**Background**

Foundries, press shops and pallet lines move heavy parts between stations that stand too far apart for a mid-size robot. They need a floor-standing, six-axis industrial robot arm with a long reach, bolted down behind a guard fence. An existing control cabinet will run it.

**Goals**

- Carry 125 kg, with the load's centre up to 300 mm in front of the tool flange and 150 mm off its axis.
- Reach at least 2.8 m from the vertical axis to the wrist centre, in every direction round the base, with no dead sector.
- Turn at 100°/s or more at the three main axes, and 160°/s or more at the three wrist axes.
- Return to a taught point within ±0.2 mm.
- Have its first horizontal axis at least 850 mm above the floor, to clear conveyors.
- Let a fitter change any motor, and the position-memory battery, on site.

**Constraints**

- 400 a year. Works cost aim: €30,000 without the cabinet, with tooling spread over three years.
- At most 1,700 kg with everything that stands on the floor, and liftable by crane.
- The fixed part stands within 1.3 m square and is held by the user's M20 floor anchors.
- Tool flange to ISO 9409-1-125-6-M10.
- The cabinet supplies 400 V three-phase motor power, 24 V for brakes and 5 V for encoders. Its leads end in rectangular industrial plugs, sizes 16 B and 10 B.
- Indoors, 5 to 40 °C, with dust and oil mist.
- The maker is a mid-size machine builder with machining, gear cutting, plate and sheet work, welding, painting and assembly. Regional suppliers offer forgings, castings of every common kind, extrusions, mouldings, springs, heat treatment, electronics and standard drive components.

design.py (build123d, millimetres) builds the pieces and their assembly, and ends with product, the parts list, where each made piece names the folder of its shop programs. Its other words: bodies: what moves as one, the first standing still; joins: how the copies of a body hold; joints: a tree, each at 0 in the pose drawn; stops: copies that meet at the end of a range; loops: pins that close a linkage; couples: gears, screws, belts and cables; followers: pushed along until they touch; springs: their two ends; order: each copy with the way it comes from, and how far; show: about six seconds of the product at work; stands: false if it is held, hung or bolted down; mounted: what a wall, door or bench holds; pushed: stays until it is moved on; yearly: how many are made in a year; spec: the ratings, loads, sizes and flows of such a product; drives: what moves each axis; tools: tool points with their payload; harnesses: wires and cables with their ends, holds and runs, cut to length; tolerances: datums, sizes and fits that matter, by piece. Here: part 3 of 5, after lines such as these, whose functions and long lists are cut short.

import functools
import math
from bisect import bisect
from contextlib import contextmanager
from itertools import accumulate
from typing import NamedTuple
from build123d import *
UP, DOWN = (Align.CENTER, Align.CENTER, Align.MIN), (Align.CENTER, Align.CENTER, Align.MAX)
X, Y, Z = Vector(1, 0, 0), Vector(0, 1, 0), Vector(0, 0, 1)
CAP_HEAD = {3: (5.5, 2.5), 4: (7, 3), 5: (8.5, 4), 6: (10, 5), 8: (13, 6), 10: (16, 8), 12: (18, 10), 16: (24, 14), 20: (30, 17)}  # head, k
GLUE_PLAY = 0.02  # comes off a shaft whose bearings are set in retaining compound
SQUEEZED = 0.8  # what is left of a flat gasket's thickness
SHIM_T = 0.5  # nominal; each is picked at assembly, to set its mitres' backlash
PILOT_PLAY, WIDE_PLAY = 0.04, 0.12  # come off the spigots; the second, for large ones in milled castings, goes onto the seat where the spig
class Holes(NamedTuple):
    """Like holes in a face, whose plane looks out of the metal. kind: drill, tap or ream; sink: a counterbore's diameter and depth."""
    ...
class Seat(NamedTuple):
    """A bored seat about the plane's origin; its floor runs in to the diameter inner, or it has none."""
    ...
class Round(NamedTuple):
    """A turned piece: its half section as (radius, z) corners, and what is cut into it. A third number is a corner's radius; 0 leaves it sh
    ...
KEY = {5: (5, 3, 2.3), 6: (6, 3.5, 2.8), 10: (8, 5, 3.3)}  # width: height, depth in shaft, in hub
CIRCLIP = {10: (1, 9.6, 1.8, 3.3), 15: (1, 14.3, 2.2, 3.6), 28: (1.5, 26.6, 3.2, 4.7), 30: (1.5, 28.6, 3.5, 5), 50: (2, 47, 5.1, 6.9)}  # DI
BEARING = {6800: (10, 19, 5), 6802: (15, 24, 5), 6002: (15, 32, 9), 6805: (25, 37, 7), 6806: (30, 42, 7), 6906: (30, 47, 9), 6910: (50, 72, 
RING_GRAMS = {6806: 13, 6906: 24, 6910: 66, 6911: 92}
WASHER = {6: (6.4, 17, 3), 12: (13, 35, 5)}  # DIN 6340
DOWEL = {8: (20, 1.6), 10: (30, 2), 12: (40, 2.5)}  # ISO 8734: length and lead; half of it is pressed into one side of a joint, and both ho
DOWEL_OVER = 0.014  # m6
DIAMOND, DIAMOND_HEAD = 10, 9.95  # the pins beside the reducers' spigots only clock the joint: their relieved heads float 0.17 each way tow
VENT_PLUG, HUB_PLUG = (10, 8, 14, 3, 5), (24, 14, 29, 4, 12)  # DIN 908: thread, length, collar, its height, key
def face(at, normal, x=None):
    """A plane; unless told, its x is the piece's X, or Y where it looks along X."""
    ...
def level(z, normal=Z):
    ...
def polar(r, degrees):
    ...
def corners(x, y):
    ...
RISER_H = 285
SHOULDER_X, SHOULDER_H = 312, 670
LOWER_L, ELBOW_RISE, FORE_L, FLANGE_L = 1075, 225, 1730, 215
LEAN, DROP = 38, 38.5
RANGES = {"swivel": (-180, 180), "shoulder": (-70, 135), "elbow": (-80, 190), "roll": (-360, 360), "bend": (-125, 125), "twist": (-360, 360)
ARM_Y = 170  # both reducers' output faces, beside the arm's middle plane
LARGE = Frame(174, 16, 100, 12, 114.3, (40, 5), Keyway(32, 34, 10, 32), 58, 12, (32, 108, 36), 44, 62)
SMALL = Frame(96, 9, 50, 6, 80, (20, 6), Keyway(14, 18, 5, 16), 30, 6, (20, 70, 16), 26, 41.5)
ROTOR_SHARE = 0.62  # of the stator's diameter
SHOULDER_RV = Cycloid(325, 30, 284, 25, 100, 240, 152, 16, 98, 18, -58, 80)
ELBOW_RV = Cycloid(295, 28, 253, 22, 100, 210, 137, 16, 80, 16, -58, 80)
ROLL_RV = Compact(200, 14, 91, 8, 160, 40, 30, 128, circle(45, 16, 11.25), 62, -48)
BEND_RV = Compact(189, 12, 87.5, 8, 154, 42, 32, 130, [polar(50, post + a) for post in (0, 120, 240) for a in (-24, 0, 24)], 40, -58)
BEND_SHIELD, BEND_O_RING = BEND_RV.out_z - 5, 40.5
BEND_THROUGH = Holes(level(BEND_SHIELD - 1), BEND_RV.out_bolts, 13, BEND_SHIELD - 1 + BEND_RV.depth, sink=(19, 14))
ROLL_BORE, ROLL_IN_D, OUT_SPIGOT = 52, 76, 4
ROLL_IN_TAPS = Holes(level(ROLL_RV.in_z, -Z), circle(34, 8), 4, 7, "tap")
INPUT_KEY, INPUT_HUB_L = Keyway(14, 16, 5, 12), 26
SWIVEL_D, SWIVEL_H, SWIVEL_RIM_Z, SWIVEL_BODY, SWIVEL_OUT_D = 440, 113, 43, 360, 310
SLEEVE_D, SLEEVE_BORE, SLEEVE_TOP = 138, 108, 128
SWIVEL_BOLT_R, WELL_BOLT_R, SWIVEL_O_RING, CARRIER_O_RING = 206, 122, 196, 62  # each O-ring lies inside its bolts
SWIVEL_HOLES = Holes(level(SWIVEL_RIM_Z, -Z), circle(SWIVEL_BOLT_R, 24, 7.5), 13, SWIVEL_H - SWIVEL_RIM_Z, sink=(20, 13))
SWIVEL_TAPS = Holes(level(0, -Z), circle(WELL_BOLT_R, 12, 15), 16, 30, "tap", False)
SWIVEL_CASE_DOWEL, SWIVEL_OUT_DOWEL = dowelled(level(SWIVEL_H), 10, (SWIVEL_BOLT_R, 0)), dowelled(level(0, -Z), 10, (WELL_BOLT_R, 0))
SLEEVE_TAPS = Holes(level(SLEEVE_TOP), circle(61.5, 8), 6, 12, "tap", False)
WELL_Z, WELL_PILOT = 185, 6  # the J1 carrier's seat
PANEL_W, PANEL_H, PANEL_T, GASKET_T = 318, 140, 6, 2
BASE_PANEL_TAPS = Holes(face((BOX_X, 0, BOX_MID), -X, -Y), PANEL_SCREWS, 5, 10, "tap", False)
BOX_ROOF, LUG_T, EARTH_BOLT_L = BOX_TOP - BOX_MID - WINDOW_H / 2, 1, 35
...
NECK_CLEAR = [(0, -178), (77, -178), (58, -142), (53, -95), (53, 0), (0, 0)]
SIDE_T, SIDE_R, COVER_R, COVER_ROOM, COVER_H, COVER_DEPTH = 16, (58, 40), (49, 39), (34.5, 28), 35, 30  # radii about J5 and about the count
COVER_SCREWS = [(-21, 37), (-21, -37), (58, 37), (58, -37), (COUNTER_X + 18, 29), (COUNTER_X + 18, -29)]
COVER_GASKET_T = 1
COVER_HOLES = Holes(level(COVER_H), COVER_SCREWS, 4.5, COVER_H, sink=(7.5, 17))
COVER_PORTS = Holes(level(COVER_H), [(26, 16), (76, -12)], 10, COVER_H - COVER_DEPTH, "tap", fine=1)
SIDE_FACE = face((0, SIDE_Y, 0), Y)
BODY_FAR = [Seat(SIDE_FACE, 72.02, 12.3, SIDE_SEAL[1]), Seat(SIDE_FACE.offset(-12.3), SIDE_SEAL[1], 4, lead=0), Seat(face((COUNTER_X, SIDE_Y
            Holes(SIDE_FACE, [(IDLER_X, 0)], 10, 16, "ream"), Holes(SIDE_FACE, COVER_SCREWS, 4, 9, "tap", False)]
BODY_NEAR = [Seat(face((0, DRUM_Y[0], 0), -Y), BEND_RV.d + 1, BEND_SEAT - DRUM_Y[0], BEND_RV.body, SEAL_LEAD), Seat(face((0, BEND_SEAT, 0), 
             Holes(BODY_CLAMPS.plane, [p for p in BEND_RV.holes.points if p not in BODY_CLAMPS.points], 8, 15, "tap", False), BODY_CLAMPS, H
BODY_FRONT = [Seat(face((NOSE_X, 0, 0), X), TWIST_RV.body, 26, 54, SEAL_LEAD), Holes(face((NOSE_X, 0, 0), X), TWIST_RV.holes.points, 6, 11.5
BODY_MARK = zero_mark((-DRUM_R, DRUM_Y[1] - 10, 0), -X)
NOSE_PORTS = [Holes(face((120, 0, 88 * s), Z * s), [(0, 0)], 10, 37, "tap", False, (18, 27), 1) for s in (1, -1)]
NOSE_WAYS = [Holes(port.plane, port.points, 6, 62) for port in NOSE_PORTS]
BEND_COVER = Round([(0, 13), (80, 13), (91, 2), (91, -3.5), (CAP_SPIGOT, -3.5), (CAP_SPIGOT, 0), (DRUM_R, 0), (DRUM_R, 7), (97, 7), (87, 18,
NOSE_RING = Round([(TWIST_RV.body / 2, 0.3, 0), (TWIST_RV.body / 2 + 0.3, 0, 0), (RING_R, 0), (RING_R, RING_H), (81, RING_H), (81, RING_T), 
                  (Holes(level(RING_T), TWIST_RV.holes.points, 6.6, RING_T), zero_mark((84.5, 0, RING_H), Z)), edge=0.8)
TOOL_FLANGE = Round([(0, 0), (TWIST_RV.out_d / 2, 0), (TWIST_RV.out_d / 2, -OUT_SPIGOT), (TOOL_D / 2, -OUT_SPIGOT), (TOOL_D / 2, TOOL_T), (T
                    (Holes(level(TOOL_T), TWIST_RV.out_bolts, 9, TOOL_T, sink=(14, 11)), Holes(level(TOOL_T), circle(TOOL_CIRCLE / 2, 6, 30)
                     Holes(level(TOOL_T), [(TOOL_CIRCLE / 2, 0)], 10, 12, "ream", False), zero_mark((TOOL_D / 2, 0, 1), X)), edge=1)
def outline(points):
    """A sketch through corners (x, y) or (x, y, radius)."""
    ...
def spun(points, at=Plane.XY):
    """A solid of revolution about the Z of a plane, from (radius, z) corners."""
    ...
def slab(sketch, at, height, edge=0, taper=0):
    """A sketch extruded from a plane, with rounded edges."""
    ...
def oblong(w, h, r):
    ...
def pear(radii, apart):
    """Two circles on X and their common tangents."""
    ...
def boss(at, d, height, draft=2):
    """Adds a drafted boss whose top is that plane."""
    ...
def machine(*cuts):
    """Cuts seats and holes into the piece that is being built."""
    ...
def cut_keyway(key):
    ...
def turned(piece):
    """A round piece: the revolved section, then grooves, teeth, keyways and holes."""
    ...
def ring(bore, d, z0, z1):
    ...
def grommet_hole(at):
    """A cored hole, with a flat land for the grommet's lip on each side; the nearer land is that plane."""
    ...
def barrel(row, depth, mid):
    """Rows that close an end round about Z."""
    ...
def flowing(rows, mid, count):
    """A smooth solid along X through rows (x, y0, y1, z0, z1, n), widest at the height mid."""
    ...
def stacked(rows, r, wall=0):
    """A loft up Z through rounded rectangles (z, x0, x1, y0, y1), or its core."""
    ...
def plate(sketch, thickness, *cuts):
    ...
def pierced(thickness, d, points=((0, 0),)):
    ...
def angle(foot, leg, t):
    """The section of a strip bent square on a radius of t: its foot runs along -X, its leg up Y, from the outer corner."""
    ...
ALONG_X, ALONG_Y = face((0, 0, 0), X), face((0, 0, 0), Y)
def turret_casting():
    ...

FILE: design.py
def make_turret():
    with BuildPart() as turret:
        add(turret_casting())
        machine(*TURRET_UNDER, *TURRET_TOP, *TURRET_FAR, *TURRET_NEAR, *TURRET_TOOLING, TURRET_TAPS, TURRET_DOWEL, HUB_DOWEL, STOP_DRIFT, DOG_PIN_HOLE)
        machine(*POINTER_TAPS, MOTOR_CLIP_TAP, SWIVEL_PORTS, SHOULDER_PORTS, TURRET_CLIP_TAP, DECK_CLIP_TAP, BRACKET_TAPS, *RIM_TAPS)
    return turret.part


def make_centre_gear():
    return turned(CENTRE_GEAR)


def make_swivel_pinion():
    return turned(SWIVEL_PINION)


def make_stop_post():
    return turned(STOP_POST)


def make_stop_pad():
    return turned(STOP_PAD)


def make_shoulder_stop_post():
    return turned(SHOULDER_POST)


def make_shoulder_stop_pad():
    return turned(SHOULDER_PAD)


def make_swivel_dog():
    return plate(Pos((DOG_L - DOG_W / 2) / 2, 0) * oblong(DOG_L + DOG_W / 2, DOG_W, DOG_W), DOG_T, DOG_HOLE)


def make_rim_plate():
    return plate(oblong(RIM_PLATE_W, RIM_PLATE_H, 4), RIM_PLATE_T, pierced(RIM_PLATE_T, 5.5, RIM_TAPS[0].points))


def make_zero_pointer():
    with BuildPart() as blade:
        add(slab(angle(POINTER_FOOT, POINTER_L, POINTER_T), face((0, POINTER_W / 2, 0), -Y), POINTER_W))
        with BuildSketch(face((0, 0, POINTER_L), -X)):
            Rectangle(POINTER_NOTCH, POINTER_NOTCH, rotation=45)  # the notch that is read
        extrude(amount=POINTER_T, mode=Mode.SUBTRACT)
        machine(pierced(POINTER_T, 5.5, POINTER_SCREWS))
    return blade.part


def make_loop_bracket():
    strip = Pos(0, (BRACKET_FROM + BRACKET_TO) / 2) * oblong(BRACKET_W, BRACKET_TO - BRACKET_FROM, 8)
    return plate(strip, BRACKET_T, pierced(BRACKET_T, 6.6, BRACKET_TAPS.points), BRACKET_CLIP_TAP)


# ================================================================ lower arm


def arm_loft():
    return flowing(barrel(ARM_ROWS[0], ARM_HUBS[0], ARM_MID) + ARM_ROWS[1:-1] + barrel(ARM_ROWS[-1], -ARM_HUBS[1], ARM_MID)[::-1], ARM_MID, 48)


def arm_room():
    """What the wall leaves: a loft from axis to axis, and half a drum in each hub."""
    outer, rows = [(min(max(x, 0), LOWER_L), *rest) for x, *rest in ARM_ROWS], []
    for k, (x, y0, y1, z0, z1, n) in enumerate(outer):
        near = outer[max(k - 1, 0) : k + 2]
        back, front = (ARM_WALL * max(math.hypot(1, (b[i] - a[i]) / (b[0] - a[0])) for a, b in zip(near, near[1:])) for i in (1, 2))
        rows.append((x, y0 + back, y1 - front, z0 + ARM_WALL, z1 - ARM_WALL, n))
    drums = [split(spun(half, face((x, 0, 0), Z)), Plane.YZ.offset(x), keep) for half, x, keep in zip(HUB_ROOMS, (0, LOWER_L), (Keep.BOTTOM, Keep.TOP))]
    with BuildPart() as room:
        add(flowing(rows, ARM_MID + ARM_WALL / 2, 36))
        add(drums)
    return room.part


def arm_skin():
    with BuildPart() as arm:
        add(arm_loft())
        for x, rv, top in ARM_ENDS:
            inner, outer = rv.out_d / 2 + 12, rv.out_r + WELL_CLEAR + 8
            add(spun([(0, -ARM_PILOT), (inner, -ARM_PILOT), (inner + 12, ARM_MID), (outer + 14, top - 20), (outer, top), (0, top)], face((x, 0, 0), Z)))
        add(slab(outline(ARM_NOSE), level(2), ARM_MID - 1, 7))
        boss(CRANK_FACE, 58, 50, 8)
        lug = outline([(*polar(LUG_R[k], side * LUG_SPAN / 2), 6) for k, side in ((0, -1), (1, -1), (1, 1), (0, 1))])
        for turn in STOP_LUGS:
            add(slab(lug, face((0, 0, ARM_MID), -Z, (*polar(1, turn), 0)), ARM_MID + LUG_H, taper=2))
        for taps in LID_TAPS:
            add(slab(oblong(LID_L + 10, LID_W + 10, LID_W), taps.plane.offset(-30), 30, taper=8))
        for taps in AXIS_TAPS:
            add(slab(Pos(34 - AXIS_FOOT, 0) * oblong(80, AXIS_W + 12, 8), taps.plane.offset(-16), 16, taper=8))
    return arm.part


@functools.cache
def arm_core():
    """The one core, with its prints: in the hubs' rims, the hand holes and the cable holes."""
    with BuildPart() as core:
        add(arm_room())
        for x, rv, top in ARM_ENDS:
            add(Pos(x, 0, 0) * ring(0, 2 * (rv.out_r + WELL_CLEAR + WELL_WALL), 0, top), mode=Mode.SUBTRACT)
        crank = face(CRANK_FACE.origin, -Z, (*polar(1, CRANK_ANGLE), 0))
        add([slab(oblong(110, width, 8), crank, deep) for width, deep in ((62, 92), (18, 160))], mode=Mode.SUBTRACT)  # a block for the crank pin, on a rib
        add(slab(oblong(LUG_RIB, 170, 10), face((LUG_R[0] + LUG_RIB / 2, -30, 0), Z), 150), mode=Mode.SUBTRACT)  # a rib ties the walls behind the upper lug
        add([spun([(0, -46), (r + 6, -46), (r, 0), (0, 0)], Plane(tap.plane.location * Pos(11 - r, 0))) for tap, r in zip((*ARM_CLIP_TAPS, BOND_TAP), (17, 17, 11))], mode=Mode.SUBTRACT)
        add([slab(oblong(*HAND_HOLE, HAND_HOLE[1]), taps.plane.offset(-45), 65) for taps in LID_TAPS])
        add([plane.location * ring(0, CORE_HOLE, -24, 160) for plane in CORE_FACES])
        add([grommet_hole(plane) for plane in ARM_GROMMETS])
    return core.part


def arm_wells():
    return [Pos(x, 0, 0) * ring(0, 2 * (rv.out_r + WELL_CLEAR), ARM_GRIP + WELL_SEAT, top + 1) for x, rv, top in ARM_ENDS]


@functools.cache
def arm_casting():
    with BuildPart() as arm:
        add(arm_skin())
        add(arm_wells(), mode=Mode.SUBTRACT)
        add(arm_core(), mode=Mode.SUBTRACT)
    return arm.part


def make_lower_arm():
    with BuildPart() as arm:
        add(arm_casting())
        machine(*ARM_INNER, *ARM_OUTER, *ARM_DOWELS, *ARM_CLIP_TAPS, BOND_TAP, *AXIS_TAPS, *ARM_MARKS, *ARM_TOOLING)
    return arm.part


def make_axis_bracket():
    with BuildPart() as bracket:
        add(slab(angle(AXIS_FOOT, AXIS_LEG, AXIS_T), face((0, AXIS_W / 2, 0), -Y), AXIS_W))
        machine(pierced(AXIS_T, 6.6, AXIS_SCREWS), AXIS_CLIP_HOLE)
    return bracket.part


def bolt_ring(rv):
    with BuildSketch() as band:
        Circle(rv.out_r + BOLT_RING_W / 2)
        Circle(rv.out_r - BOLT_RING_W / 2, mode=Mode.SUBTRACT)
    return plate(band.sketch, BOLT_RING_T, pierced(BOLT_RING_T, 13.5, rv.taps.points))


def make_shoulder_bolt_ring():
    return bolt_ring(SHOULDER_RV)


def make_elbow_bolt_ring():
    return bolt_ring(ELBOW_RV)


def make_arm_lid():
    return plate(oblong(LID_L, LID_W, LID_W), LID_T, pierced(LID_T, 5.5, LID_TAPS[0].points))


# ================================================================ balancer


def can_casting(stock=0):
    with BuildPart() as can:
        add(spun(CAN_SKIN))
        add(spun(CAN_ROOM), mode=Mode.SUBTRACT)
        for side in CAN_SIDES:
            boss(side.plane.offset(stock), 66 - 0.1 * stock, CAN_BOSS_H + stock, 3)
    return can.part


def make_balancer_can():
    with BuildPart() as can:
        add(can_casting())
        machine(*CAN_MOUTH, *CAN_SIDES, CAN_JACK)
    return can.part


def make_balancer_lid():
    return turned(CAN_LID)


def make_balancer_rod():
    with BuildPart() as rod:
        Cylinder(JOURNAL_D / 2, ROD_L, align=UP)
        machine(*ROD_TAPS)
    return rod.part


def make_spring_plate():
    return turned(PISTON)


def eye_outline():
    x, y = polar(EYE_R, 100)
    with BuildSketch() as eye:
        with BuildLine():
            ThreePointArc((x, -y), (EYE_R, 0), (x, y))
            Polyline((x, y), (-EYE_L, EYE_NECK / 2), (-EYE_L, -EYE_NECK / 2), (x, -y))
        make_face()
    return eye.sketch


def make_rod_eye():
    with BuildPart() as eye:
        extrude(eye_outline(), EYE_W / 2, both=True)
        machine(*EYE_BORES, EYE_TAP)
    return eye.part


def fitted(coil):
    return CAN_FRONT + coil.head - ROD_FOOT - coil.seat


def spring(coil):
    return ring(coil.d - 2 * coil.wire, coil.d, 0, fitted(coil))


def make_balancer_spring():
    return spring(OUTER_SPRING)


def make_middle_spring():
    return spring(MIDDLE_SPRING)


def make_inner_spring():
    return spring(INNER_SPRING)


def make_trunnion_pin():
    return turned(TRUNNION_PIN)


def make_crank_pin():
    return turned(CRANK_PIN)


# ================================================================ elbow and forearm


def swelling(foot, crown, rows):
    """A loft along Y through outlines that lie between those two."""
    with BuildPart() as part:
        loft([Plane.XZ.offset(-y).location * outline([tuple(u + share * (v - u) for u, v in zip(a, b)) for a, b in zip(foot, crown)]).face() for y, share in rows])
    return part.part

@functools.cache
def elbow_casting():
    drum = face((0, 0, ELBOW_RISE), X)
    with BuildPart() as elbow:
        add([swelling(CHEEK_FOOT, CHEEK_CROWN, CHEEK_ROWS), stacked(SADDLE, 22)])
        add([swelling(POCKET_MOUTH, POCKET_FLOOR, POCKET_ROWS), spun(MOTOR_NICHE, ALONG_Y), slab(oblong(58, 28, 28), WEB_RECESS, 6, 2, 10)], mode=Mode.SUBTRACT)
        add([spun(ELBOW_RING, ALONG_Y), spun(GEARBOX_SKIN, drum)])
        with Locations(ELBOW_FACE), Locations(*ELBOW_RV.holes.points):  # the rim swells round each bolt
            Cylinder(17, 28, align=DOWN)
        with Locations(BOX_FACE.offset(-20)), Locations(*ROOT_BOLTS):  # a rib runs back from each of the forearm's bolts
            Cylinder(8, 80, align=DOWN)
        for place in GEARBOX_PADS.places(Location()):
            boss(place, 22, 26, 5)
        add(slab(Pos(4, 0) * oblong(70, 84, 30), ELBOW_STOP.plane.offset(-48), 48, 4, 3))
        add(slab(Pos(210, 136) * oblong(52, 50, 6), STRAP_TAPS.plane.offset(-26), 26))
        add(spun(GEARBOX_ROOM, drum), mode=Mode.SUBTRACT)
        for pad in CLUSTER:
            add(slab(oblong(*MOTOR_PAD), pad.offset(-8), 8))
        add(slab(oblong(BLADE_FOOT, POINTER_W, 4), BLADE_TAPS.plane.offset(-13), 13))
    return elbow.part


def make_elbow_housing():
    with BuildPart() as elbow:
        add(elbow_casting())
        machine(*ELBOW_FAR, ELBOW_TOOLING, *ELBOW_NEAR, *ELBOW_FRONT, *TAIL_SEATS, *ELBOW_REAR, *MOTOR_SPOTS, ELBOW_STOP, ELBOW_DOWEL, ROOT_DOWEL, ELBOW_PORTS, GEARBOX_PORTS, GEARBOX_PADS)
        machine(BLADE_TAPS, STRAP_TAPS, ELBOW_CLIP_TAP)
    return elbow.part


def make_elbow_stop_post():
    return turned(ELBOW_POST)


def make_elbow_stop_pad():
    return turned(ELBOW_PAD)


def make_cable_strap():
    return plate(outline(STRAP), STRAP_T, pierced(STRAP_T, 6.6, STRAP_TAPS.points), *STRAP_CLIP_TAPS)


def make_elbow_pointer():
    half = [(BLADE_FOOT / 2, POINTER_W / 2, 4), (-BLADE_FOOT / 2, POINTER_W / 2, 4), (BLADE_Y - ARM_Y + 2, 1.5)]
    return plate(outline(half + [(x, -y, *r) for x, y, *r in half[::-1]]), POINTER_T, pierced(POINTER_T, 5.5, BLADE_TAPS.points))


def forearm_skin():
    with BuildPart() as tube:
        add(spun(FORE_SKIN))
        for place in FORE_PAD_TAPS.places(Location()):  # pads for the user's brackets
            boss(place, 28, 20, 36)
    return tube.part


def make_forearm():
    with BuildPart() as tube:
        add(forearm_skin())
        add(spun(FORE_ROOM), mode=Mode.SUBTRACT)
        add(FORE_BOLTS.plane.location * ring(BOX_BORE, 280, 0, 12), mode=Mode.SUBTRACT)  # the screws' seat
        machine(*FORE_REAR, *PINION_SEATS, CREEP_GROOVE, *FORE_FRONT, FORE_BOLTS, FORE_PAD_TAPS, FORE_MARK)
    return tube.part


def shaft(d, wall, start, end, keyway=None, under=0):
    with BuildPart() as length:
        add(ring(d - 2 * wall if wall else 0, d - under, start, end))
        if keyway:
            cut_keyway(keyway)
    return length.part


def make_roll_tube():
    return shaft(*ROLL_TUBE)


def make_bend_tube():
    return shaft(*BEND_TUBE, under=GLUE_PLAY)


def make_twist_bar():
    return shaft(*TWIST_BAR, TWIST_KEY, under=GLUE_PLAY)


def make_roll_stub():
    return turned(ROLL_STUB)


def make_roll_flange():
    return turned(ROLL_FLANGE)


def make_bend_stub():
    return turned(BEND_STUB)


def make_roll_wheel():
    return turned(ROLL_WHEEL)


def make_bend_wheel():
    return turned(BEND_WHEEL)


def make_twist_wheel():
    return turned(TWIST_WHEEL)


def make_roll_pinion():
    return turned(ROLL_PINION)


def make_bend_pinion():
    return turned(BEND_PINION)


def make_twist_pinion():
    return turned(TWIST_PINION)


def make_bend_steady():
    return turned(BEND_STEADY)


def make_twist_steady():
    return turned(TWIST_STEADY)


def make_bend_coupling():
    return turned(BEND_COUPLING)


def make_twist_coupling():
    return turned(TWIST_COUPLING)


# ================================================================ wrist


def wrist_casting():
    with BuildPart() as housing:
        add(spun(NECK_SKIN, face((0, 0, 0), X, Z)))
        add(spun([(0, HEAD_Y), (49, HEAD_Y), (58, HEAD_Y + 6), (0, HEAD_Y + 6)], ALONG_Y), mode=Mode.SUBTRACT)
        add(spun(HEAD_SKIN, ALONG_Y))
        boss(HEAD_PORTS[0].plane, 20, 10, 15)
        add(spun([(0, CARTRIDGE_SEAT), (36.5, CARTRIDGE_SEAT), (36.5, -20), (20, -8), (0, -8)], face((0, 0, 0), X, Z)), mode=Mode.SUBTRACT)
        add(spun([(0, BEND_SEAT), (HEAD_BORE, BEND_SEAT), (HEAD_BORE, 28, 8), (0, 28)], ALONG_Y), mode=Mode.SUBTRACT)
        scallop = slab(oblong(44, 19, 19), face((84, 0, 0), -Z), 56)  # room for a screw's head
        with Locations(NECK_BOLTS.plane.offset(-NECK_BOLTS.depth)), PolarLocations(0, len(NECK_SCREWS), 22.5):
            add(scallop, mode=Mode.SUBTRACT)
    return housing.part


def make_wrist_housing():
    with BuildPart() as housing:
        add(wrist_casting())
        machine(*WRIST_BACK, *WRIST_NEAR, *WRIST_FAR, *HEAD_PORTS, NECK_DOWEL, NECK_MARK)
    return housing.part


@functools.cache
def body_casting():
    far, fork = SIDE_Y - 4, SIDE_Y - SIDE_T
    x, z = polar(200, 180 - RANGES["bend"][1])
    sections = [face((at, 0, 0), X).location * outline([(near, -a, r), (far, -b, q), (far, b, q), (near, a, r)]).face() for at, near, (a, r), (b, q) in BODY_ROWS]
    with BuildPart() as body:
        loft(sections)
        add(slab(outline([(0, 0), (x, z), (-x, z), (-x, -z), (x, -z)]), Plane.XZ.offset(-fork), fork - DRUM_Y[1]), mode=Mode.SUBTRACT)  # the neck swings between the cheeks
        add([spun(NOSE_SKIN, face((0, 0, 0), X, Y)), spun(DRUM_SKIN, face((0, 0, 0), Y, -X)), slab(pear(SIDE_R, COUNTER_X), SIDE_FACE.offset(-SIDE_T), SIDE_T)])
        add(spun(HEAD_CLEAR, ALONG_Y), mode=Mode.SUBTRACT)
        with Locations(*[Rot(0, end, 0) for end in RANGES["bend"]]):
            add(spun(NECK_CLEAR, ALONG_X), mode=Mode.SUBTRACT)
        add(slab(Pos(-12, 0) * oblong(80, 56, 56), face((132, 0, 0), -X), 34, 6, 2), mode=Mode.SUBTRACT)  # the mitres' room
    return body.part


def make_wrist_body():
    with BuildPart() as body:
        add(body_casting())
        machine(*BODY_FAR, *BODY_NEAR, *BODY_FRONT, *NOSE_PORTS, *NOSE_WAYS, BODY_MARK)
    return body.part


def make_cover_gasket():
    return plate(pear(COVER_R, COUNTER_X) - pear(COVER_ROOM, COUNTER_X), COVER_GASKET_T, pierced(COVER_GASKET_T, COVER_HOLES.d, COVER_SCREWS))


def make_gear_cover():
    with BuildPart() as cover:
        extrude(pear(COVER_R, COUNTER_X), COVER_H, dir=Z)
        fillet(cover.edges().group_by(Axis.Z)[-1], 5)
        extrude(pear(COVER_ROOM, COUNTER_X), COVER_DEPTH, dir=Z, mode=Mode.SUBTRACT)
        machine(COVER_HOLES, COVER_PORTS)
    return cover.part


def make_roll_adapter():
    return turned(ROLL_ADAPTER)


def make_cartridge():
    return turned(CARTRIDGE)


def shim(bore, d, screws=()):
    with BuildSketch() as leaf:
        Circle(d / 2)
        Circle(bore / 2 + 0.15, mode=Mode.SUBTRACT)
    return plate(leaf.sketch, SHIM_T, *[pierced(SHIM_T, 5.5, screws)] * bool(screws))


def make_cartridge_shim():
    return shim(WRIST_BACK[1].d, 106, CARTRIDGE_SCREWS)


def make_trunnion_shim():
    return shim(WRIST_FAR[0].d, 92, TRUNNION_SCREWS)


def make_sleeve_shim():
    return shim(BODY_FAR[3].d, 60)


def make_bend_mitre():
    return turned(BEND_MITRE)


def make_twist_mitre():
    return turned(TWIST_MITRE)


def make_bend_input():
    return turned(BEND_INPUT)


def make_twist_input():
    return turned(TWIST_INPUT)


def make_cross_shaft():
    return turned(CROSS_SHAFT)


def make_bearing_spacer():
    return turned(BEARING_SPACER)


def make_cross_gear():
    return turned(CROSS_GEAR)


def make_idler_gear():
    return turned(IDLER_GEAR)


def make_counter_gear():
    return turned(COUNTER_GEAR)


def make_idler_pin():
    return turned(IDLER_PIN)


def make_bend_trunnion():
    return turned(BEND_TRUNNION)


def make_counter_sleeve():
    return turned(COUNTER_SLEEVE)


def make_bend_cover():
    return turned(BEND_COVER)


def make_nose_ring():
    return turned(NOSE_RING)


def make_tool_flange():
    return turned(TOOL_FLANGE)


# ================================================================ bought units

CORD, CORD_GROOVE = 2, (2.7, 1.6)  # O-rings, and the width and depth of their grooves


def face_groove(r, z, way):
    """Cuts an O-ring's groove into a face at z; way: where the metal lies."""
    add(ring(2 * r - CORD_GROOVE[0], 2 * r + CORD_GROOVE[0], z, z + way * CORD_GROOVE[1]), mode=Mode.SUBTRACT)


def octagon(width, r=4, diagonal=math.inf):
    with BuildSketch() as sketch:
        Rectangle(width, width)
        Rectangle(min(width, diagonal), min(width, diagonal), rotation=45, mode=Mode.INTERSECT)
        fillet(sketch.vertices(), r)
    return sketch.sketch


def socket_mouths(motor):
    """The mouths of the angled power and encoder sockets; Z is the way that the plug comes out."""
    way = Vector(0, *polar(1, motor.aim)[::-1])
    return [face(Vector(motor.frame.width / 2 + d / 2 + 5, y, -z) + way * (d / 2 + 8), way) for d, y, z in motor.sockets]


def motor_rooms(motor):
    """The bore of the case, and where the stator and the brake begin and end."""
    f = motor.frame
    return 0.88 * f.width, (f.brake_l + 14 - motor.length, -f.flange - 6), (4 - motor.length, f.brake_l + 4 - motor.length)


def make_motor_case(motor):
    f, (bore, stator, brake) = motor.frame, motor_rooms(motor)
    between = 2 * f.bolt_r - CAP_HEAD[f.bolt][0] - 2  # the screws' heads
    with BuildPart() as case:
        with BuildSketch():
            Rectangle(f.width, f.width)
            Circle(1.16 * f.bolt_r, mode=Mode.INTERSECT)
        extrude(amount=-f.flange)
        add(slab(octagon(f.width - 6, diagonal=between - 1), level(-motor.length), motor.length))
        add(slab(octagon(f.width, diagonal=between), level(-motor.length), f.brake_l + 10, 1.5))  # rear end shield
        add(slab(octagon(f.width - 1, diagonal=between), level(-2.2 * f.flange), 2 * f.flange, 1.5))  # front end shield
        add(turned(Round([(0, -1), (f.pilot / 2 - PILOT_PLAY / 2, -1), (f.pilot / 2 - PILOT_PLAY / 2, 4), (0, 4)])))
        for (d, y, z), mouth in zip(motor.sockets, socket_mouths(motor)):
            add(slab(oblong(d, d, 3), face((f.width / 2 - 7, y, -z), X, mouth.z_dir), d + 13, 2))
            with Locations(mouth):
                Cylinder(d / 2 - 1, 10, align=DOWN)
        add([ring(0, bore, *stator), ring(0, bore, *brake)], mode=Mode.SUBTRACT)
        Hole(f.collar[0] / 2 + 0.03)
        face_groove(f.o_ring, 0, -1)
        machine(f.holes)
    return case.part


def make_motor_stator(motor):
    bore, (z0, z1), _ = motor_rooms(motor)
    return ring(ROTOR_SHARE * bore + 1, bore, z0, z1)


def make_motor_rotor(motor):
    f, (bore, (z0, z1), _) = motor.frame, motor_rooms(motor)
    r, tail = f.collar[0] / 2, -motor.length
    return turned(Round([(0, tail - 16), (5, tail - 16), (5, tail + 1), (r, tail + 1), (r, z0 + 0.2), (ROTOR_SHARE * bore / 2, z0 + 0.2), (ROTOR_SHARE * bore / 2, z1 - 0.2), (r, z1 - 0.2), (r, f.collar[1]),
                         (f.key.d / 2 - 0.01, f.collar[1]), (f.key.d / 2 - 0.01, f.shaft_l), (0, f.shaft_l)], (f.tap,), keyway=f.key))


def make_motor_brake(f):
    return ring(f.collar[0] + 0.6, 0.88 * f.width, 4, 4 + f.brake_l)


def make_motor_encoder(f):
    return spun([(5.3, 0), (5.3, -17), (0, -17), (0, -26), (f.cap[1] / 2 - 7, -26), (f.cap[1] / 2 - 7, 0)])


def make_motor_cap(f):
    skirt, dome, high = f.cap
    with BuildPart() as cap:
        add(slab(octagon(f.width - 2, 0.3 * f.width), level(0, -Z), skirt, 0.4 * skirt, 6))
        add(spun([(0, -skirt + 1), (0, -skirt - high), (dome / 2 - 2, -skirt - high, 6), (dome / 2, -skirt + 1)]))
        add(spun([(0, 0), (0, 3 - skirt - high), (dome / 2 - 6, 3 - skirt - high), (dome / 2 - 4, 3 - skirt), (f.width / 2 - 10, 3 - skirt, 0.3 * skirt - 2), (f.width / 2 - 6, 0)]), mode=Mode.SUBTRACT)
        if f is SMALL:  # fluted, to let the flange's screws and their key by
            machine(Holes(level(0), f.holes.points, CAP_HEAD[f.bolt][0] + 2, skirt + high))
    return cap.part


def make_swivel_case():
    with BuildPart() as case:
        r = SWIVEL_OUT_D / 2
        add(turned(Round([(r + 0.3, 12), (SWIVEL_BODY / 2, 12), (SWIVEL_BODY / 2, SWIVEL_RIM_Z), (SWIVEL_D / 2 - PILOT_PLAY / 2, SWIVEL_RIM_Z), (SWIVEL_D / 2 - PILOT_PLAY / 2, SWIVEL_H), (r + 12, SWIVEL_H),
                          (r + 8, SWIVEL_H + 5), (SLEEVE_D / 2 + 0.03, SWIVEL_H + 5), (SLEEVE_D / 2 + 0.03, SWIVEL_H - 1), (r + 0.3, SWIVEL_H - 1), (r + 0.3, 100), (r + 12, 100), (r + 12, 24), (r + 0.3, 24)], (SWIVEL_HOLES, SWIVEL_CASE_DOWEL), edge=1)))
        face_groove(SWIVEL_O_RING, SWIVEL_H, -1)
    return case.part


def make_swivel_carrier():
    r, bore = SWIVEL_OUT_D / 2 - PILOT_PLAY / 2, SLEEVE_D / 2 + 0.03
    with BuildPart() as carrier:
        add(turned(Round([(SLEEVE_BORE / 2, 0), (r, 0), (r, 24.05), (r + 11.97, 24.05), (r + 11.97, 99.95), (r, 99.95), (r, SWIVEL_H - 2),
                          (bore, SWIVEL_H - 2), (bore, 90), (bore + 8, 90), (bore + 8, 70), (SLEEVE_BORE / 2, 70)], (SWIVEL_TAPS, SWIVEL_OUT_DOWEL))))
        face_groove(CARRIER_O_RING, 0, 1)
    return carrier.part


def make_swivel_input():
    r = SLEEVE_D / 2 - PILOT_PLAY / 2
    return turned(Round([(SLEEVE_BORE / 2, 70.05), (r + 8, 70.05), (r + 8, 89.95), (r, 89.95), (r, SLEEVE_TOP), (SLEEVE_BORE / 2, SLEEVE_TOP)], (SLEEVE_TAPS,)))


def make_cycloid_case(rv):
    r, body, top = rv.out_d / 2, rv.body / 2 - PILOT_PLAY / 2, rv.out_z - 12
    with BuildPart() as case:
        add(turned(Round([(r + 0.3, -rv.pilot_l), (body, -rv.pilot_l), (body, 0), (rv.d / 2, 0), (rv.d / 2, rv.flange), (body, rv.flange), (body, top), (r + 0.3, top),
                          (r + 0.3, top - 12), (r + 10, top - 12), (r + 10, 8 - rv.pilot_l), (r + 0.3, 8 - rv.pilot_l)], (rv.holes, rv.case_dowel), edge=1)))
        face_groove(rv.o_ring, 0, 1)
    return case.part


def make_cycloid_carrier(rv):
    r, low, high = rv.out_d / 2 - PILOT_PLAY / 2, 8.05 - rv.pilot_l, rv.out_z - 24.05
    with BuildPart() as carrier:
        add(turned(Round([(30, 1 - rv.pilot_l), (r, 1 - rv.pilot_l), (r, low), (r + 9.97, low), (r + 9.97, high), (r, high), (r, rv.out_z), (17.05, rv.out_z), (17.05, 24), (30, 24)], (rv.taps, rv.out_dowel))))
        face_groove(CARRIER_O_RING, rv.out_z, -1)
    return carrier.part


def make_cycloid_input(rv):
    foot, floor = rv.motor_z + LARGE.collar[1], rv.motor_z + LARGE.shaft_l + 1
    with BuildPart() as gear:
        add(turned(Round([(16, foot), (26, foot), (26, floor + 8), (17, floor + 8), (17, rv.gear_top), (6.75, rv.gear_top), (6.75, floor), (16, floor)])))
        with Locations((0, 0, foot)):
            Box(LARGE.key.roof, LARGE.key.width, floor - foot, align=(Align.MIN, Align.CENTER, Align.MIN), mode=Mode.SUBTRACT)
    return gear.part


def make_compact_case(rv):
    body, bore, r = rv.body / 2 - PILOT_PLAY / 2, rv.shaft / 2 + 0.05, rv.out_d / 2
    with BuildPart() as case:
        add(turned(Round([(bore, -rv.depth), (body, -rv.depth), (body, 0), (rv.d / 2, 0), (rv.d / 2, rv.flange), (body, rv.flange), (body, rv.out_z - 5), (r + 0.3, rv.out_z - 5), (r + 0.3, 14), (r + 4, 14), (r + 4, 2), (bore, 2),
                          (bore, -12), (bore + 8, -12), (bore + 8, -24), (bore, -24)], (rv.holes,))))
        face_groove(rv.o_ring, 0, 1)
    return case.part


def make_compact_carrier(rv):
    r, bore = rv.out_d / 2 - PILOT_PLAY / 2, rv.shaft / 2 + 0.45
    return turned(Round([(bore, 2.05), (r + 3.97, 2.05), (r + 3.97, 13.95), (r, 13.95), (r, rv.out_z), (bore, rv.out_z)], (rv.taps,)))


def make_bend_case():
    rv = BEND_RV
    body, r, low, top, hub = rv.body / 2 - PILOT_PLAY / 2, rv.out_d / 2, 6 - rv.depth, BEND_SHIELD, rv.shaft / 2 + 0.05
    with BuildPart() as case:
        add(turned(Round([(r + 0.3, low), (body, low), (body, 0), (rv.d / 2, 0), (rv.d / 2, rv.flange), (body, rv.flange), (body, rv.out_z), (hub, rv.out_z), (hub, top), (r + 0.3, top), (r + 0.3, top - 6), (r + 4, top - 6),
                          (r + 4, low + 6), (r + 0.3, low + 6)], (rv.holes,))))
        with BuildSketch(level(top)):
            with PolarLocations(0, 3, 60):
                SlotArc(Edge.make_three_point_arc(*(polar(50, a) for a in (-35, 0, 35))), 20)
        extrude(amount=rv.out_z - top, mode=Mode.SUBTRACT)
        face_groove(rv.o_ring, 0, 1)
    return case.part

def make_bend_carrier():
    rv, top = BEND_RV, BEND_THROUGH.plane.origin.Z
    r, bore, low, high = rv.out_d / 2 - PILOT_PLAY / 2, rv.shaft / 2 + 0.05, 12.05 - rv.depth, BEND_SHIELD - 6.05
    with BuildPart() as carrier:
        add(turned(Round([(bore, -rv.depth), (r, -rv.depth), (r, low), (r + 3.97, low), (r + 3.97, high), (r, high), (r, top), (bore, top), (bore, -12), (bore + 8, -12), (bore + 8, -24), (bore, -24)], (BEND_THROUGH,))))
        face_groove(BEND_O_RING, -rv.depth, 1)
    return carrier.part


def input_collar(rv):
    r = rv.shaft / 2
    return [(r, -23.95), (r + 7.7, -23.95), (r + 7.7, -12.05), (r, -12.05)]


def make_roll_sleeve():
    rv, r = ROLL_RV, ROLL_IN_D / 2 - PILOT_PLAY / 2
    return turned(Round([(ROLL_BORE / 2, rv.in_z), (r, rv.in_z), (r, -rv.depth - 0.4), (rv.shaft / 2, -rv.depth - 0.4), *input_collar(rv), (rv.shaft / 2, rv.out_z - 2), (ROLL_BORE / 2, rv.out_z - 2)], (ROLL_IN_TAPS,)))


def make_compact_input(rv):
    return turned(Round([(7, rv.in_z), (rv.shaft / 2, rv.in_z), *input_collar(rv), (rv.shaft / 2, rv.out_z - 1), (16, rv.out_z - 1), (16, rv.in_z + INPUT_HUB_L), (7, rv.in_z + INPUT_HUB_L)], hub_key=INPUT_KEY))


def make_panel_socket(length):
    inside = length - SOCKET_ENDS
    with BuildPart() as housing:
        extrude(oblong(SOCKET_W, length, 4), 4)
        add(slab(oblong(SOCKET_W, inside + 9, 5), level(4), SOCKET_H - 4))
        extrude(oblong(INSERT_W + 0.2, inside + 0.2, 2), SOCKET_H, mode=Mode.SUBTRACT)
        extrude(oblong(INSERT_W + 4.2, inside + 4.2, 3), 2, mode=Mode.SUBTRACT)
        with Locations(*[face((s * SOCKET_W / 2, y, 18), X * s) for s in (-1, 1) for y in (-20, 20)]):  # pegs for the hood's levers
            Cylinder(3, 4, align=UP)
        machine(pierced(4, 4.5, corners(16, length / 2 - 5)))
    return housing.part


def make_socket_insert(length):
    inside = length - SOCKET_ENDS
    with BuildPart() as insert:
        add(slab(oblong(INSERT_W, inside, 2), level(-INSERT_H), INSERT_H + 12))
        extrude(oblong(INSERT_W + 4, inside + 4, 3), 2)
        with Locations((0, 0, 12)), GridLocations(5, inside / 7, 6, 6):
            Cylinder(1, 12, align=UP)
    return insert.part


def make_battery():
    return turned(Round([(0, -CELL_L), (CELL_D / 2, -CELL_L), (CELL_D / 2, -1.5), (4, -1.5), (4, 0), (0, 0)]))


def make_battery_holder():
    with BuildPart() as holder:
        extrude(oblong(HOLDER_D + 6, 60, 12), HOLDER_FLANGE)
        Cylinder(HOLDER_D / 2, HOLDER_DEPTH, align=DOWN)
        Cylinder(HOLDER_THREAD[0] / 2, HOLDER_NECK, align=UP)
        machine(Seat(level(HOLDER_NECK), CELL_D + 0.6, CELL_L, lead=0), pierced(HOLDER_FLANGE, 4.5, HOLDER_SCREWS))
    return holder.part


def make_battery_cap():
    r, length = HOLDER_THREAD[0] / 2, HOLDER_THREAD[2]
    with BuildPart() as cap:
        add(turned(Round([(0, 0), (r, 0), (r, -length), (r + 3, -length), (r + 3, 3), (0, 3)])))
        with PolarLocations(r + 4, 12):  # finger grip
            Cylinder(2, 2 * length, mode=Mode.SUBTRACT)
    return cap.part


def make_earth_bolt():
    with BuildPart() as bolt:
        with BuildSketch(level(4)):
            RegularPolygon(5, 6, major_radius=False)
        extrude(amount=-4 - EARTH_BOLT_L)
        add(spun([(0, -EARTH_BOLT_L), (2.4, -EARTH_BOLT_L), (3, 0.6 - EARTH_BOLT_L), (3, 0), (5, 0), (5.8, 0.62), (5.8, 3.38), (5, 4), (0, 4)]), mode=Mode.INTERSECT)
    return bolt.part


def make_lock_nut():
    with BuildPart() as nut:
        with BuildSketch():
            RegularPolygon(5, 6, major_radius=False)
        extrude(amount=7)
        add(spun([(3, 0), (5, 0), (5.8, 0.62), (5.8, 4.58), (5, 5.2), (4.7, 5.2), (4, 7), (3, 7)]), mode=Mode.INTERSECT)
    return nut.part


def make_clip(d):
    """The screw stands at the origin; the bundle runs along Y beside it."""
    r = d / 2 + CLIP_WALL
    with BuildPart() as clip:
        with BuildSketch(Plane.XZ):
            with Locations((-clip_reach(d), 0)):
                Rectangle(clip_reach(d) + 7.5, CLIP_TAB, align=Align.MIN)
            with Locations((-clip_reach(d), r)):
                Circle(r)
                Circle(d / 2, mode=Mode.SUBTRACT)
        extrude(amount=CLIP_W / 2, both=True)
        Hole(3.2)
    return clip.part


def make_cap_screw(d, length):
    head, key = CAP_HEAD[d]
    with BuildPart() as screw:
        add(spun([(0, -length), (d / 2 - 0.5, -length), (d / 2, 0.5 - length), (d / 2, 0), (head / 2, 0), (head / 2, 0.9 * d), (head / 2 - 0.1 * d, d), (0, d)]))
        with BuildSketch(level(d)):
            RegularPolygon(key / 2, 6, major_radius=False)
        extrude(amount=-0.55 * d, mode=Mode.SUBTRACT)
    return screw.part


def make_bearing_ring(number, inner):
    bore, d, width = BEARING[number]
    parting = bore + 0.32 * (d - bore)
    r0, r1 = (bore / 2, parting / 2) if inner else (parting / 2 + 0.05, d / 2)
    return turned(Round([(r0, 0), (r1, 0), (r1, width), (r0, width)], edge=0.3))


def make_key(key):
    return slab(oblong(key.length, key.width, key.width), level(0), KEY[key.width][0])


def make_circlip(d):
    thick, floor, width, lug = CIRCLIP[d]
    with BuildPart() as clip:
        with BuildSketch():
            with Locations((0, 0.2 * width)):
                Circle(floor / 2 + 0.8 * width)
            Rectangle(2.6 * lug, floor / 2 + lug, align=(Align.CENTER, Align.MAX))
            Circle(floor / 2 + lug, mode=Mode.INTERSECT)
            Circle(floor / 2, mode=Mode.SUBTRACT)
            Rectangle(0.8 * lug, d, align=(Align.CENTER, Align.MAX), mode=Mode.SUBTRACT)
        extrude(amount=thick)
    return clip.part


def make_o_ring(r):
    with BuildPart() as seal:
        Torus(r, CORD / 2)
    return seal.part


def make_lip_seal(d, outside, width):
    section = [(0.2, 0), (1, 0), (1, 1), (0.75, 1), (0.75, 0.3), (0.4, 0.3), (0.4, 0.9), (0.25, 0.9), (0, 0.7), (0.2, 0.3)]  # as shares of its depth and width
    return spun([((d + u * (outside - d)) / 2, v * width) for u, v in section])


def make_dog_pin():
    d, length = DOG_PIN
    return turned(Round([(0, 0), (d / 2, 0), (d / 2, length), (0, length)], edge=d / 10))


def make_dowel(d):
    (length, lead), r = DOWEL[d], (d + DOWEL_OVER) / 2
    with BuildPart() as pin:
        with Locations((0, 0, lead)):
            Cylinder(r, length - lead, align=UP)
        fillet(pin.edges().sort_by(Axis.Z)[-1], 0.08 * d)
        Cone(r - lead * math.tan(math.radians(15)), r, lead, align=UP)
        if d == DIAMOND:
            with BuildSketch(level(length / 2 - 0.5)):
                Circle(d)
                Polygon((0.35 * d, 0), (0, 0.6 * d), (-0.35 * d, 0), (0, -0.6 * d), mode=Mode.SUBTRACT)
            extrude(amount=length, mode=Mode.SUBTRACT)
            add(ring(DIAMOND_HEAD, 2 * d, length / 2 - 0.5, length), mode=Mode.SUBTRACT)
    return pin.part


def make_grease_nipple():
    with BuildPart() as nipple:
        add(spun([(0, -5.5), (5, -5.5), (5, 0), (3, 3), (2.45, 4.4), (2.45, 5.8), (3.25, 6.8), (3.25, 7.9), (1.6, 10.5), (0, 10.5)]))
        with BuildSketch():
            RegularPolygon(5.5, 6, major_radius=False)
        extrude(amount=3)
    return nipple.part


def make_screw_plug(d, length, collar, high, key):
    with BuildPart() as plug:
        add(turned(Round([(0, -length), (d / 2, -length), (d / 2, 0), (collar / 2, 0, 0), (collar / 2, high), (0, high)])))
        with BuildSketch(level(high)):
            RegularPolygon(key / 2, 6, major_radius=False)
        extrude(amount=-5, mode=Mode.SUBTRACT)
    return plug.part


def make_standoff():
    with BuildPart() as post:
        with BuildSketch():
            RegularPolygon(2.75, 6, major_radius=False)
        extrude(amount=BOARD_LIFT)
        Cylinder(1.5, 6, align=DOWN)
        machine(STANDOFF_TAP)
    return post.part


def make_bush(length):
    return turned(Round([(BUSH_BORE / 2, -length), ((BUSH_D + BUSH_OVER) / 2, -length), ((BUSH_D + BUSH_OVER) / 2, 0), (BUSH_BORE / 2, 0)]))


def make_eye_ball():
    with BuildPart() as ball:
        Sphere(BALL_D / 2)
        add(ring(PIN_D + 0.01, BALL_SEAT, -BALL_WIDTHS[0] / 2, BALL_WIDTHS[0] / 2), mode=Mode.INTERSECT)
    return ball.part


def make_eye_race():
    half = BALL_WIDTHS[1] / 2
    with BuildPart() as race:
        add(turned(Round([(PIN_D / 2, -half), (BALL_SEAT / 2, -half), (BALL_SEAT / 2, half), (PIN_D / 2, half)])))
        Sphere(BALL_D / 2 + 0.04, mode=Mode.SUBTRACT)
    return race.part


def make_grommet():
    bore, r, lip, back = GROMMET_BORE / 2, GROMMET_HOLE / 2, GROMMET_D / 2, -GROMMET_WEB - GROMMET_LIP
    return spun([(bore, back, 3), (r - 1, back), (r + 2, -GROMMET_WEB), (r, -GROMMET_WEB), (r, 0), (lip, 0), (lip, GROMMET_LIP, 2), (bore, GROMMET_LIP, 3)])


def make_core_plug():
    r = CORE_HOLE / 2 + 0.5
    return turned(Round([(r - 4, -CORE_PLUG_L), (r, -CORE_PLUG_L), (r, 0), (0, 0), (0, -3), (r - 4, -3)], edge=1))


def make_washer(d):
    bore, outside, thick = WASHER[d]
    return ring(bore, outside, 0, thick)


def make_stud():
    return ring(0, 20, -STUD_L, 0)


def make_set_screw():
    d, length, key = SET_SCREW
    with BuildPart() as screw:
        add(spun([(0, -length), (d / 2 - 0.6, -length), (d / 2, 0.6 - length), (d / 2, 0), (0, 0)]))
        with BuildSketch():
            RegularPolygon(key / 2, 6, major_radius=False)
        extrude(amount=-0.4 * length, mode=Mode.SUBTRACT)
    return screw.part


def make_wear_ring():
    bore, d, width = WEAR_RING
    return turned(Round([(bore / 2, 0), (d / 2, 0), (d / 2, width), (bore / 2, width)]))


def make_support_ring():
    bore, d, thick = SUPPORT_RING
    return ring(bore, d, -thick, 0)


# ================================================================ where the links stand

BASE = Pos(0, 0, RISER_H)
SWIVEL, TURRET = BASE * Pos(0, 0, WELL_Z), BASE * Pos(0, 0, TURRET_Z)
CENTRE = SWIVEL * Pos(0, 0, SLEEVE_TOP)
PANEL = BASE * BASE_PANEL_TAPS.plane.location * Pos(0, 0, SQUEEZED * GASKET_T)
HOLDER = PANEL * Pos(BATTERY_AT, 0, PANEL_T)
ARM = BASE * Pos(SHOULDER_X, ARM_Y, SHOULDER_H) * Rot(0, -LEAN, 0) * face((0, 0, 0), Y, Z).location
ELBOW = Pos((ARM * Pos(LOWER_L, 0, -ARM_Y)).position) * Rot(0, DROP, 0)
FORE = ELBOW * face((0, 0, ELBOW_RISE), X).location
WRIST = ELBOW * Pos(FORE_L, 0, ELBOW_RISE)
HAND = WRIST * Rot(0, 90 - DROP, 0)
PIVOT, CRANK = (TURRET * Pos(TRUNNION[0], ROD_Y, TRUNNION[1])).position, (ARM * Pos(*polar(CRANK_R, CRANK_ANGLE), ROD_Y - ARM_Y)).position
CAN = face(PIVOT, CRANK - PIVOT, Y.cross(CRANK - PIVOT)).location
ROD_FOOT = (CRANK - PIVOT).length - EYE_L - ROD_L


def point(frame, *at):
    return [round(v, 3) for v in (frame * Pos(*at or (0, 0, 0))).position]


def aim(frame, way=Z):
    return [round(v, 6) + 0 for v in (frame * Pos(way)).position - frame.position]


def meshed(frame, count, mate, mate_count):
    """A gear's frame, turned so that its teeth meet the mate's gaps, and its turns for one of the mate."""
    contact = ((frame * Pos(0, 0, -1)).position + (mate * Pos(0, 0, -1)).position) / 2
    here, there = (math.degrees(math.atan2(p.Y, p.X)) for p in ((f.inverse() * Pos(contact)).position for f in (frame, mate)))
    tangents = [Vector(aim(f)).cross(contact - f.position) for f in (frame, mate)]
    ratio = math.copysign(mate_count / count, tangents[0].dot(tangents[1]))
    return frame * Rot(0, 0, here - ratio * there - 180 / count), ratio


# ================================================================ the bill of pieces, written down as they are fitted

BLUE, NAVY, BLACK, RED, STEEL = "#2f5584 paint", "#22386e paint", "#17181a paint", "#b3202a plastic", "steel"
PLATE, IRON, DUCTILE, CAST, ALLOY, GEAR, SHAFT, PIN = "mild steel S235", "cast iron", "ductile iron", "aluminium A356", "aluminium 6061-T6", "alloy steel 42CrMo4", "structural steel S355", "steel C45"
SHIM = "steel DC01"
# The A356 castings come from the foundry solution treated and aged to T6.
PIECES, PLACES, BODIES = {}, {}, {}
JOINS, JOINTS, COUPLES, LOOPS, SPRINGS, DRIVES, ORDER, HOLDS, SOCKETS = [], [], [], [], [], [], [], {}, {}
BENCHES = [ORDER]


def made(name, material, finish, **more):
    PIECES[name] = {"folder": name.lower().replace(" ", "_"), "material": material, "finish": finish, **more}
    return name


def bought(name, what, **more):
    PIECES[name] = {"bought": what, **more}
    return name


def tapped(*sets):
    return [{"male": False, "d": h.d, "pitch": h.pitch, "from": point(p), "to": point(p, 0, 0, -h.depth)} for h in sets for p in h.places(Location())]


def stud(d, pitch, length):
    return [{"male": True, "d": d, "pitch": pitch, "from": [0, 0, 0], "to": [0, 0, -length]}]


def lay(name, body, *places):
    """Adds copies of a piece to a body, and gives their names."""
    so_far = PLACES.setdefault(name, [])
    copies = [f"{name}-{len(so_far) + k + 1}" for k in range(len(places))]
    so_far += places
    BODIES.setdefault(body, []).extend(copies)
    return copies


def step(copies, way, travel):
    BENCHES[-1].append({"put": copies, "from": way, "travel": travel} if BENCHES[-1] else {"put": copies})


def fit(name, body, *places, way=Z, travel=40, **joins):
    """Lays copies and puts them in, from that way in their own frame; joins: kind=the other copy."""
    copies = lay(name, body, *places)
    step(copies, aim(places[0], way), travel)
    JOINS.extend([copy, other, kind] for kind, other in joins.items() for copy in copies)
    return copies[0]


@contextmanager
def aside(group, way, travel):
    """What is fitted inside is built on the bench, and then put in as one."""
    BENCHES.append([])
    yield
    steps = BENCHES.pop()
    ORDER.append({"group": group, "steps": steps})
    step([f"@{group}"], way, travel)


def screws(d, length, body, places, beside=None, deep=0):
    """Each is set in threadlocker. beside: the axis of a neck or shaft, toward which they are brought sideways first. deep: how far down a channel they lie."""
    name = bought(f"Screw M{d}x{length}", f"ISO4762 M{d}x{length}", finish="blackened steel")
    if beside is None:
        return fit(name, body, *places, travel=deep + length + 5)
    for place in places:
        x, y, _ = (beside.inverse() * place).position
        BENCHES[-1].append({"put": lay(name, body, place), "path": [aim(place, Z * (length + 5)), aim(beside, Vector(x, y, 0))]})


def bearing(number, inner, outer, place, way, shaft=None, seat=None, on_shaft="press", in_seat="press"):
    """A ball bearing: sealed on both sides, but open where it stands before a lip seal. It is fast on the shaft or in the seat that is named."""
    d, outside, width = BEARING[number]
    what = {"what": f"BEARING {number}"} if number not in RING_GRAMS else {"what": f"{'sealed' if d < 50 else 'open'} ball bearing {number}, {d} x {outside} x {width}", "finish": STEEL, "grams": RING_GRAMS[number]}
    rings = [lay(bought(f"Bearing {number} {side}", **what), body, place)[0] for side, body in (("inner", inner), ("outer", outer))]
    step(rings, aim(place, way), 70)
    JOINS.extend([ring, other, kind] for ring, other, kind in zip(rings, (shaft, seat), (on_shaft, in_seat)) if other)
    return rings


def key(k, body, frame):
    size = f"{k.width}x{KEY[k.width][0]}x{k.length}"
    fit(bought(f"Key {size}", f"parallel key DIN6885 A {size}", material=PIN, finish=STEEL), body, frame * face((k.floor, 0, k.z), X, Z).location, travel=10)


def circlip(d, body, frame, z, shaft):
    size = f"{d}x{CIRCLIP[d][0]}"
    fit(bought(f"Circlip {d}", f"shaft circlip DIN 471 {size}", material="spring steel", finish="blackened steel", flexible=True), body, frame * Pos(0, 0, z - CIRCLIP[d][0]) * Rot(0, 0, 90), way=-Z, snap=shaft)


def rubber_ring(bore):
    return bought(f"O-ring {bore:g}x{CORD}", f"ORING {bore:g}x{CORD}", material="rubber NBR")


def o_ring(r, body, frame, side):
    """In a groove of the face z = 0, whose metal lies on that side."""
    fit(rubber_ring(2 * r - CORD), body, frame * Pos(0, 0, side * CORD_GROOVE[1] / 2), way=Z * -side, travel=70)


def mouth_ring(d, body, *places):
    """An O-ring in the chamfer of a bore's mouth, which the next piece squeezes by a quarter."""
    fit(rubber_ring(d), body, *(place * Pos(0, 0, -0.375 * CORD) for place in places), travel=70)


def dowels(holes, body, frame, into):
    d, length = holes.d, DOWEL[holes.d][0]
    what = f"hardened diamond locating pin {d} m6 x {length}, steel" if d == DIAMOND else f"hardened dowel pin {d} m6 x {length}, steel, ISO 8734"
    name = bought(f"Dowel {d}x{length}", what, material="steel", finish=STEEL, grams=round(0.00617 * d * d * length, 1))
    places = [place * Rot(0, 0, math.degrees(math.atan2(y, x))) for place, (x, y) in zip(holes.places(frame, -length / 2), holes.points)]
    fit(name, body, *places, travel=length, press=into)


def lip_seal(name, sizes, body, place, way, seat, rubber="NBR"):
    fit(bought(name, "rotary shaft seal {} x {} x {}, type A, {}".format(*sizes, rubber), material=f"rubber {rubber}", finish="black rubber", grams=round(sizes[1] * sizes[2] / 24)), body, place, way=way, travel=80, press=seat)


def hard_stop(name, body, place, seat):
    post = fit(made(f"{name} post", GEAR, "blackened steel"), body, place, travel=60, press=seat)
    fit(made(f"{name} pad", "TPU", "black rubber"), body, place, travel=70, glue=post)


def pointer(taps):
    fit(made("Zero pointer", PLATE, "zinc steel"), "turret", TURRET * taps.plane.location)
    screws(5, 10, "turret", taps.places(TURRET, POINTER_T))


def steady(name, piece, number, z, inner, shaft, outer, tube):
    """A bearing in its carrier, slid along the finished shaft from the rear and bonded there. Warmed, it comes off the same way."""
    seat = piece.grooves[0]
    with aside(f"{name.lower()} at {z}", aim(FORE, -Z), z - BOX_REAR):
        carrier = fit(made(name, ALLOY, "aluminium"), outer, along(z))
        grip = lay(rubber_ring(seat.d), outer, along(z + seat.z + seat.width / 2))
        BENCHES[-1].append({"put": grip, "in_place": "opened"})  # stretched over the carrier
        JOINS.append([grip[0], tube, "press"])
        bearing(number, inner, outer, along(z), Z, shaft, carrier, "glue")


def end_screw(d, length, body, place):
    """A washer and screw that hold a hub on a shaft's end."""
    size = max(d, min(WASHER))
    fit(bought(f"Washer M{size}", f"hardened washer DIN 6340 M{size}", material="steel", finish="zinc steel"), body, place, travel=90)
    screws(d, length, body, [place * Pos(0, 0, WASHER[size][2])])


def grease_ports(body, places):
    fit(bought("Grease nipple", "grease nipple DIN 71412 A M10x1", material="steel", finish="zinc steel", grams=6, threads=stud(10, 1, 5.5)), body, places[0], travel=15)
    fit(bought("Vent plug", "screw plug DIN 908 M10x1 with captive seal", material="steel", finish="zinc steel", grams=7, threads=stud(10, 1, VENT_PLUG[1])), body, places[1], travel=15)


def lock_nut(body, place):
    return fit(bought("Lock nut", "ISO7040 M6"), body, place * Rot(180, 0, 0), travel=15)


def clip(hold, d, length, body, place, sheet=0):
    """A cushioned clip and its screw, with a nut behind a sheet; the harness knows it by the name hold."""
    copy = fit(bought(f"Cable clip {d}", f"P-clip {d} mm, rubber-lined steel, M6", material="steel", finish="black rubber", grams=d), body, place, travel=10)
    screws(6, length, body, [place * Pos(0, 0, CLIP_TAB)])
    if sheet:
        lock_nut(body, place * Pos(0, 0, -sheet))
    HOLDS[hold] = {"by": copy, "at": point(place, -clip_reach(d), 0, d / 2 + CLIP_WALL), "along": aim(place, Y), "after": copy}


def grommet(body, place):
    what = f"rubber grommet for a {GROMMET_HOLE} mm hole, {GROMMET_HOLE} x {GROMMET_BORE}, {GROMMET_WEB} mm panel"
    fit(bought("Grommet", what, material="rubber NBR", finish="black rubber"), body, place, travel=25)


def axis_clip(hold, taps, way_in):
    """The grommet in a hub's well, and the bracket that holds the bundle on that joint's axis."""
    grommet("lower arm", ARM * way_in.location)
    place = ARM * taps.plane.location
    with aside(f"{hold} bracket", aim(place), 20):
        fit(made("Axis bracket", PLATE, BLUE), "lower arm", place)
        clip(hold, ARM_CLIP, 14, "lower arm", AXIS_CLIP_HOLE.places(place)[0], AXIS_T)
    screws(6, 14, "lower arm", taps.places(ARM, AXIS_T))


def hinge(name, on, moves, frame, **more):
    JOINTS.append({"name": name, "type": "hinge", "on": on, "moves": moves, "at": point(frame), "axis": aim(frame), **more})


def geared(body, on, frame, drive, ratio, between, **more):
    """A body that spins on a hinge of its own name, and follows another joint."""
    hinge(body, on, body, frame)
    COUPLES.append({"follows": body, "drive": drive, "ratio": ratio, "between": between, **more})
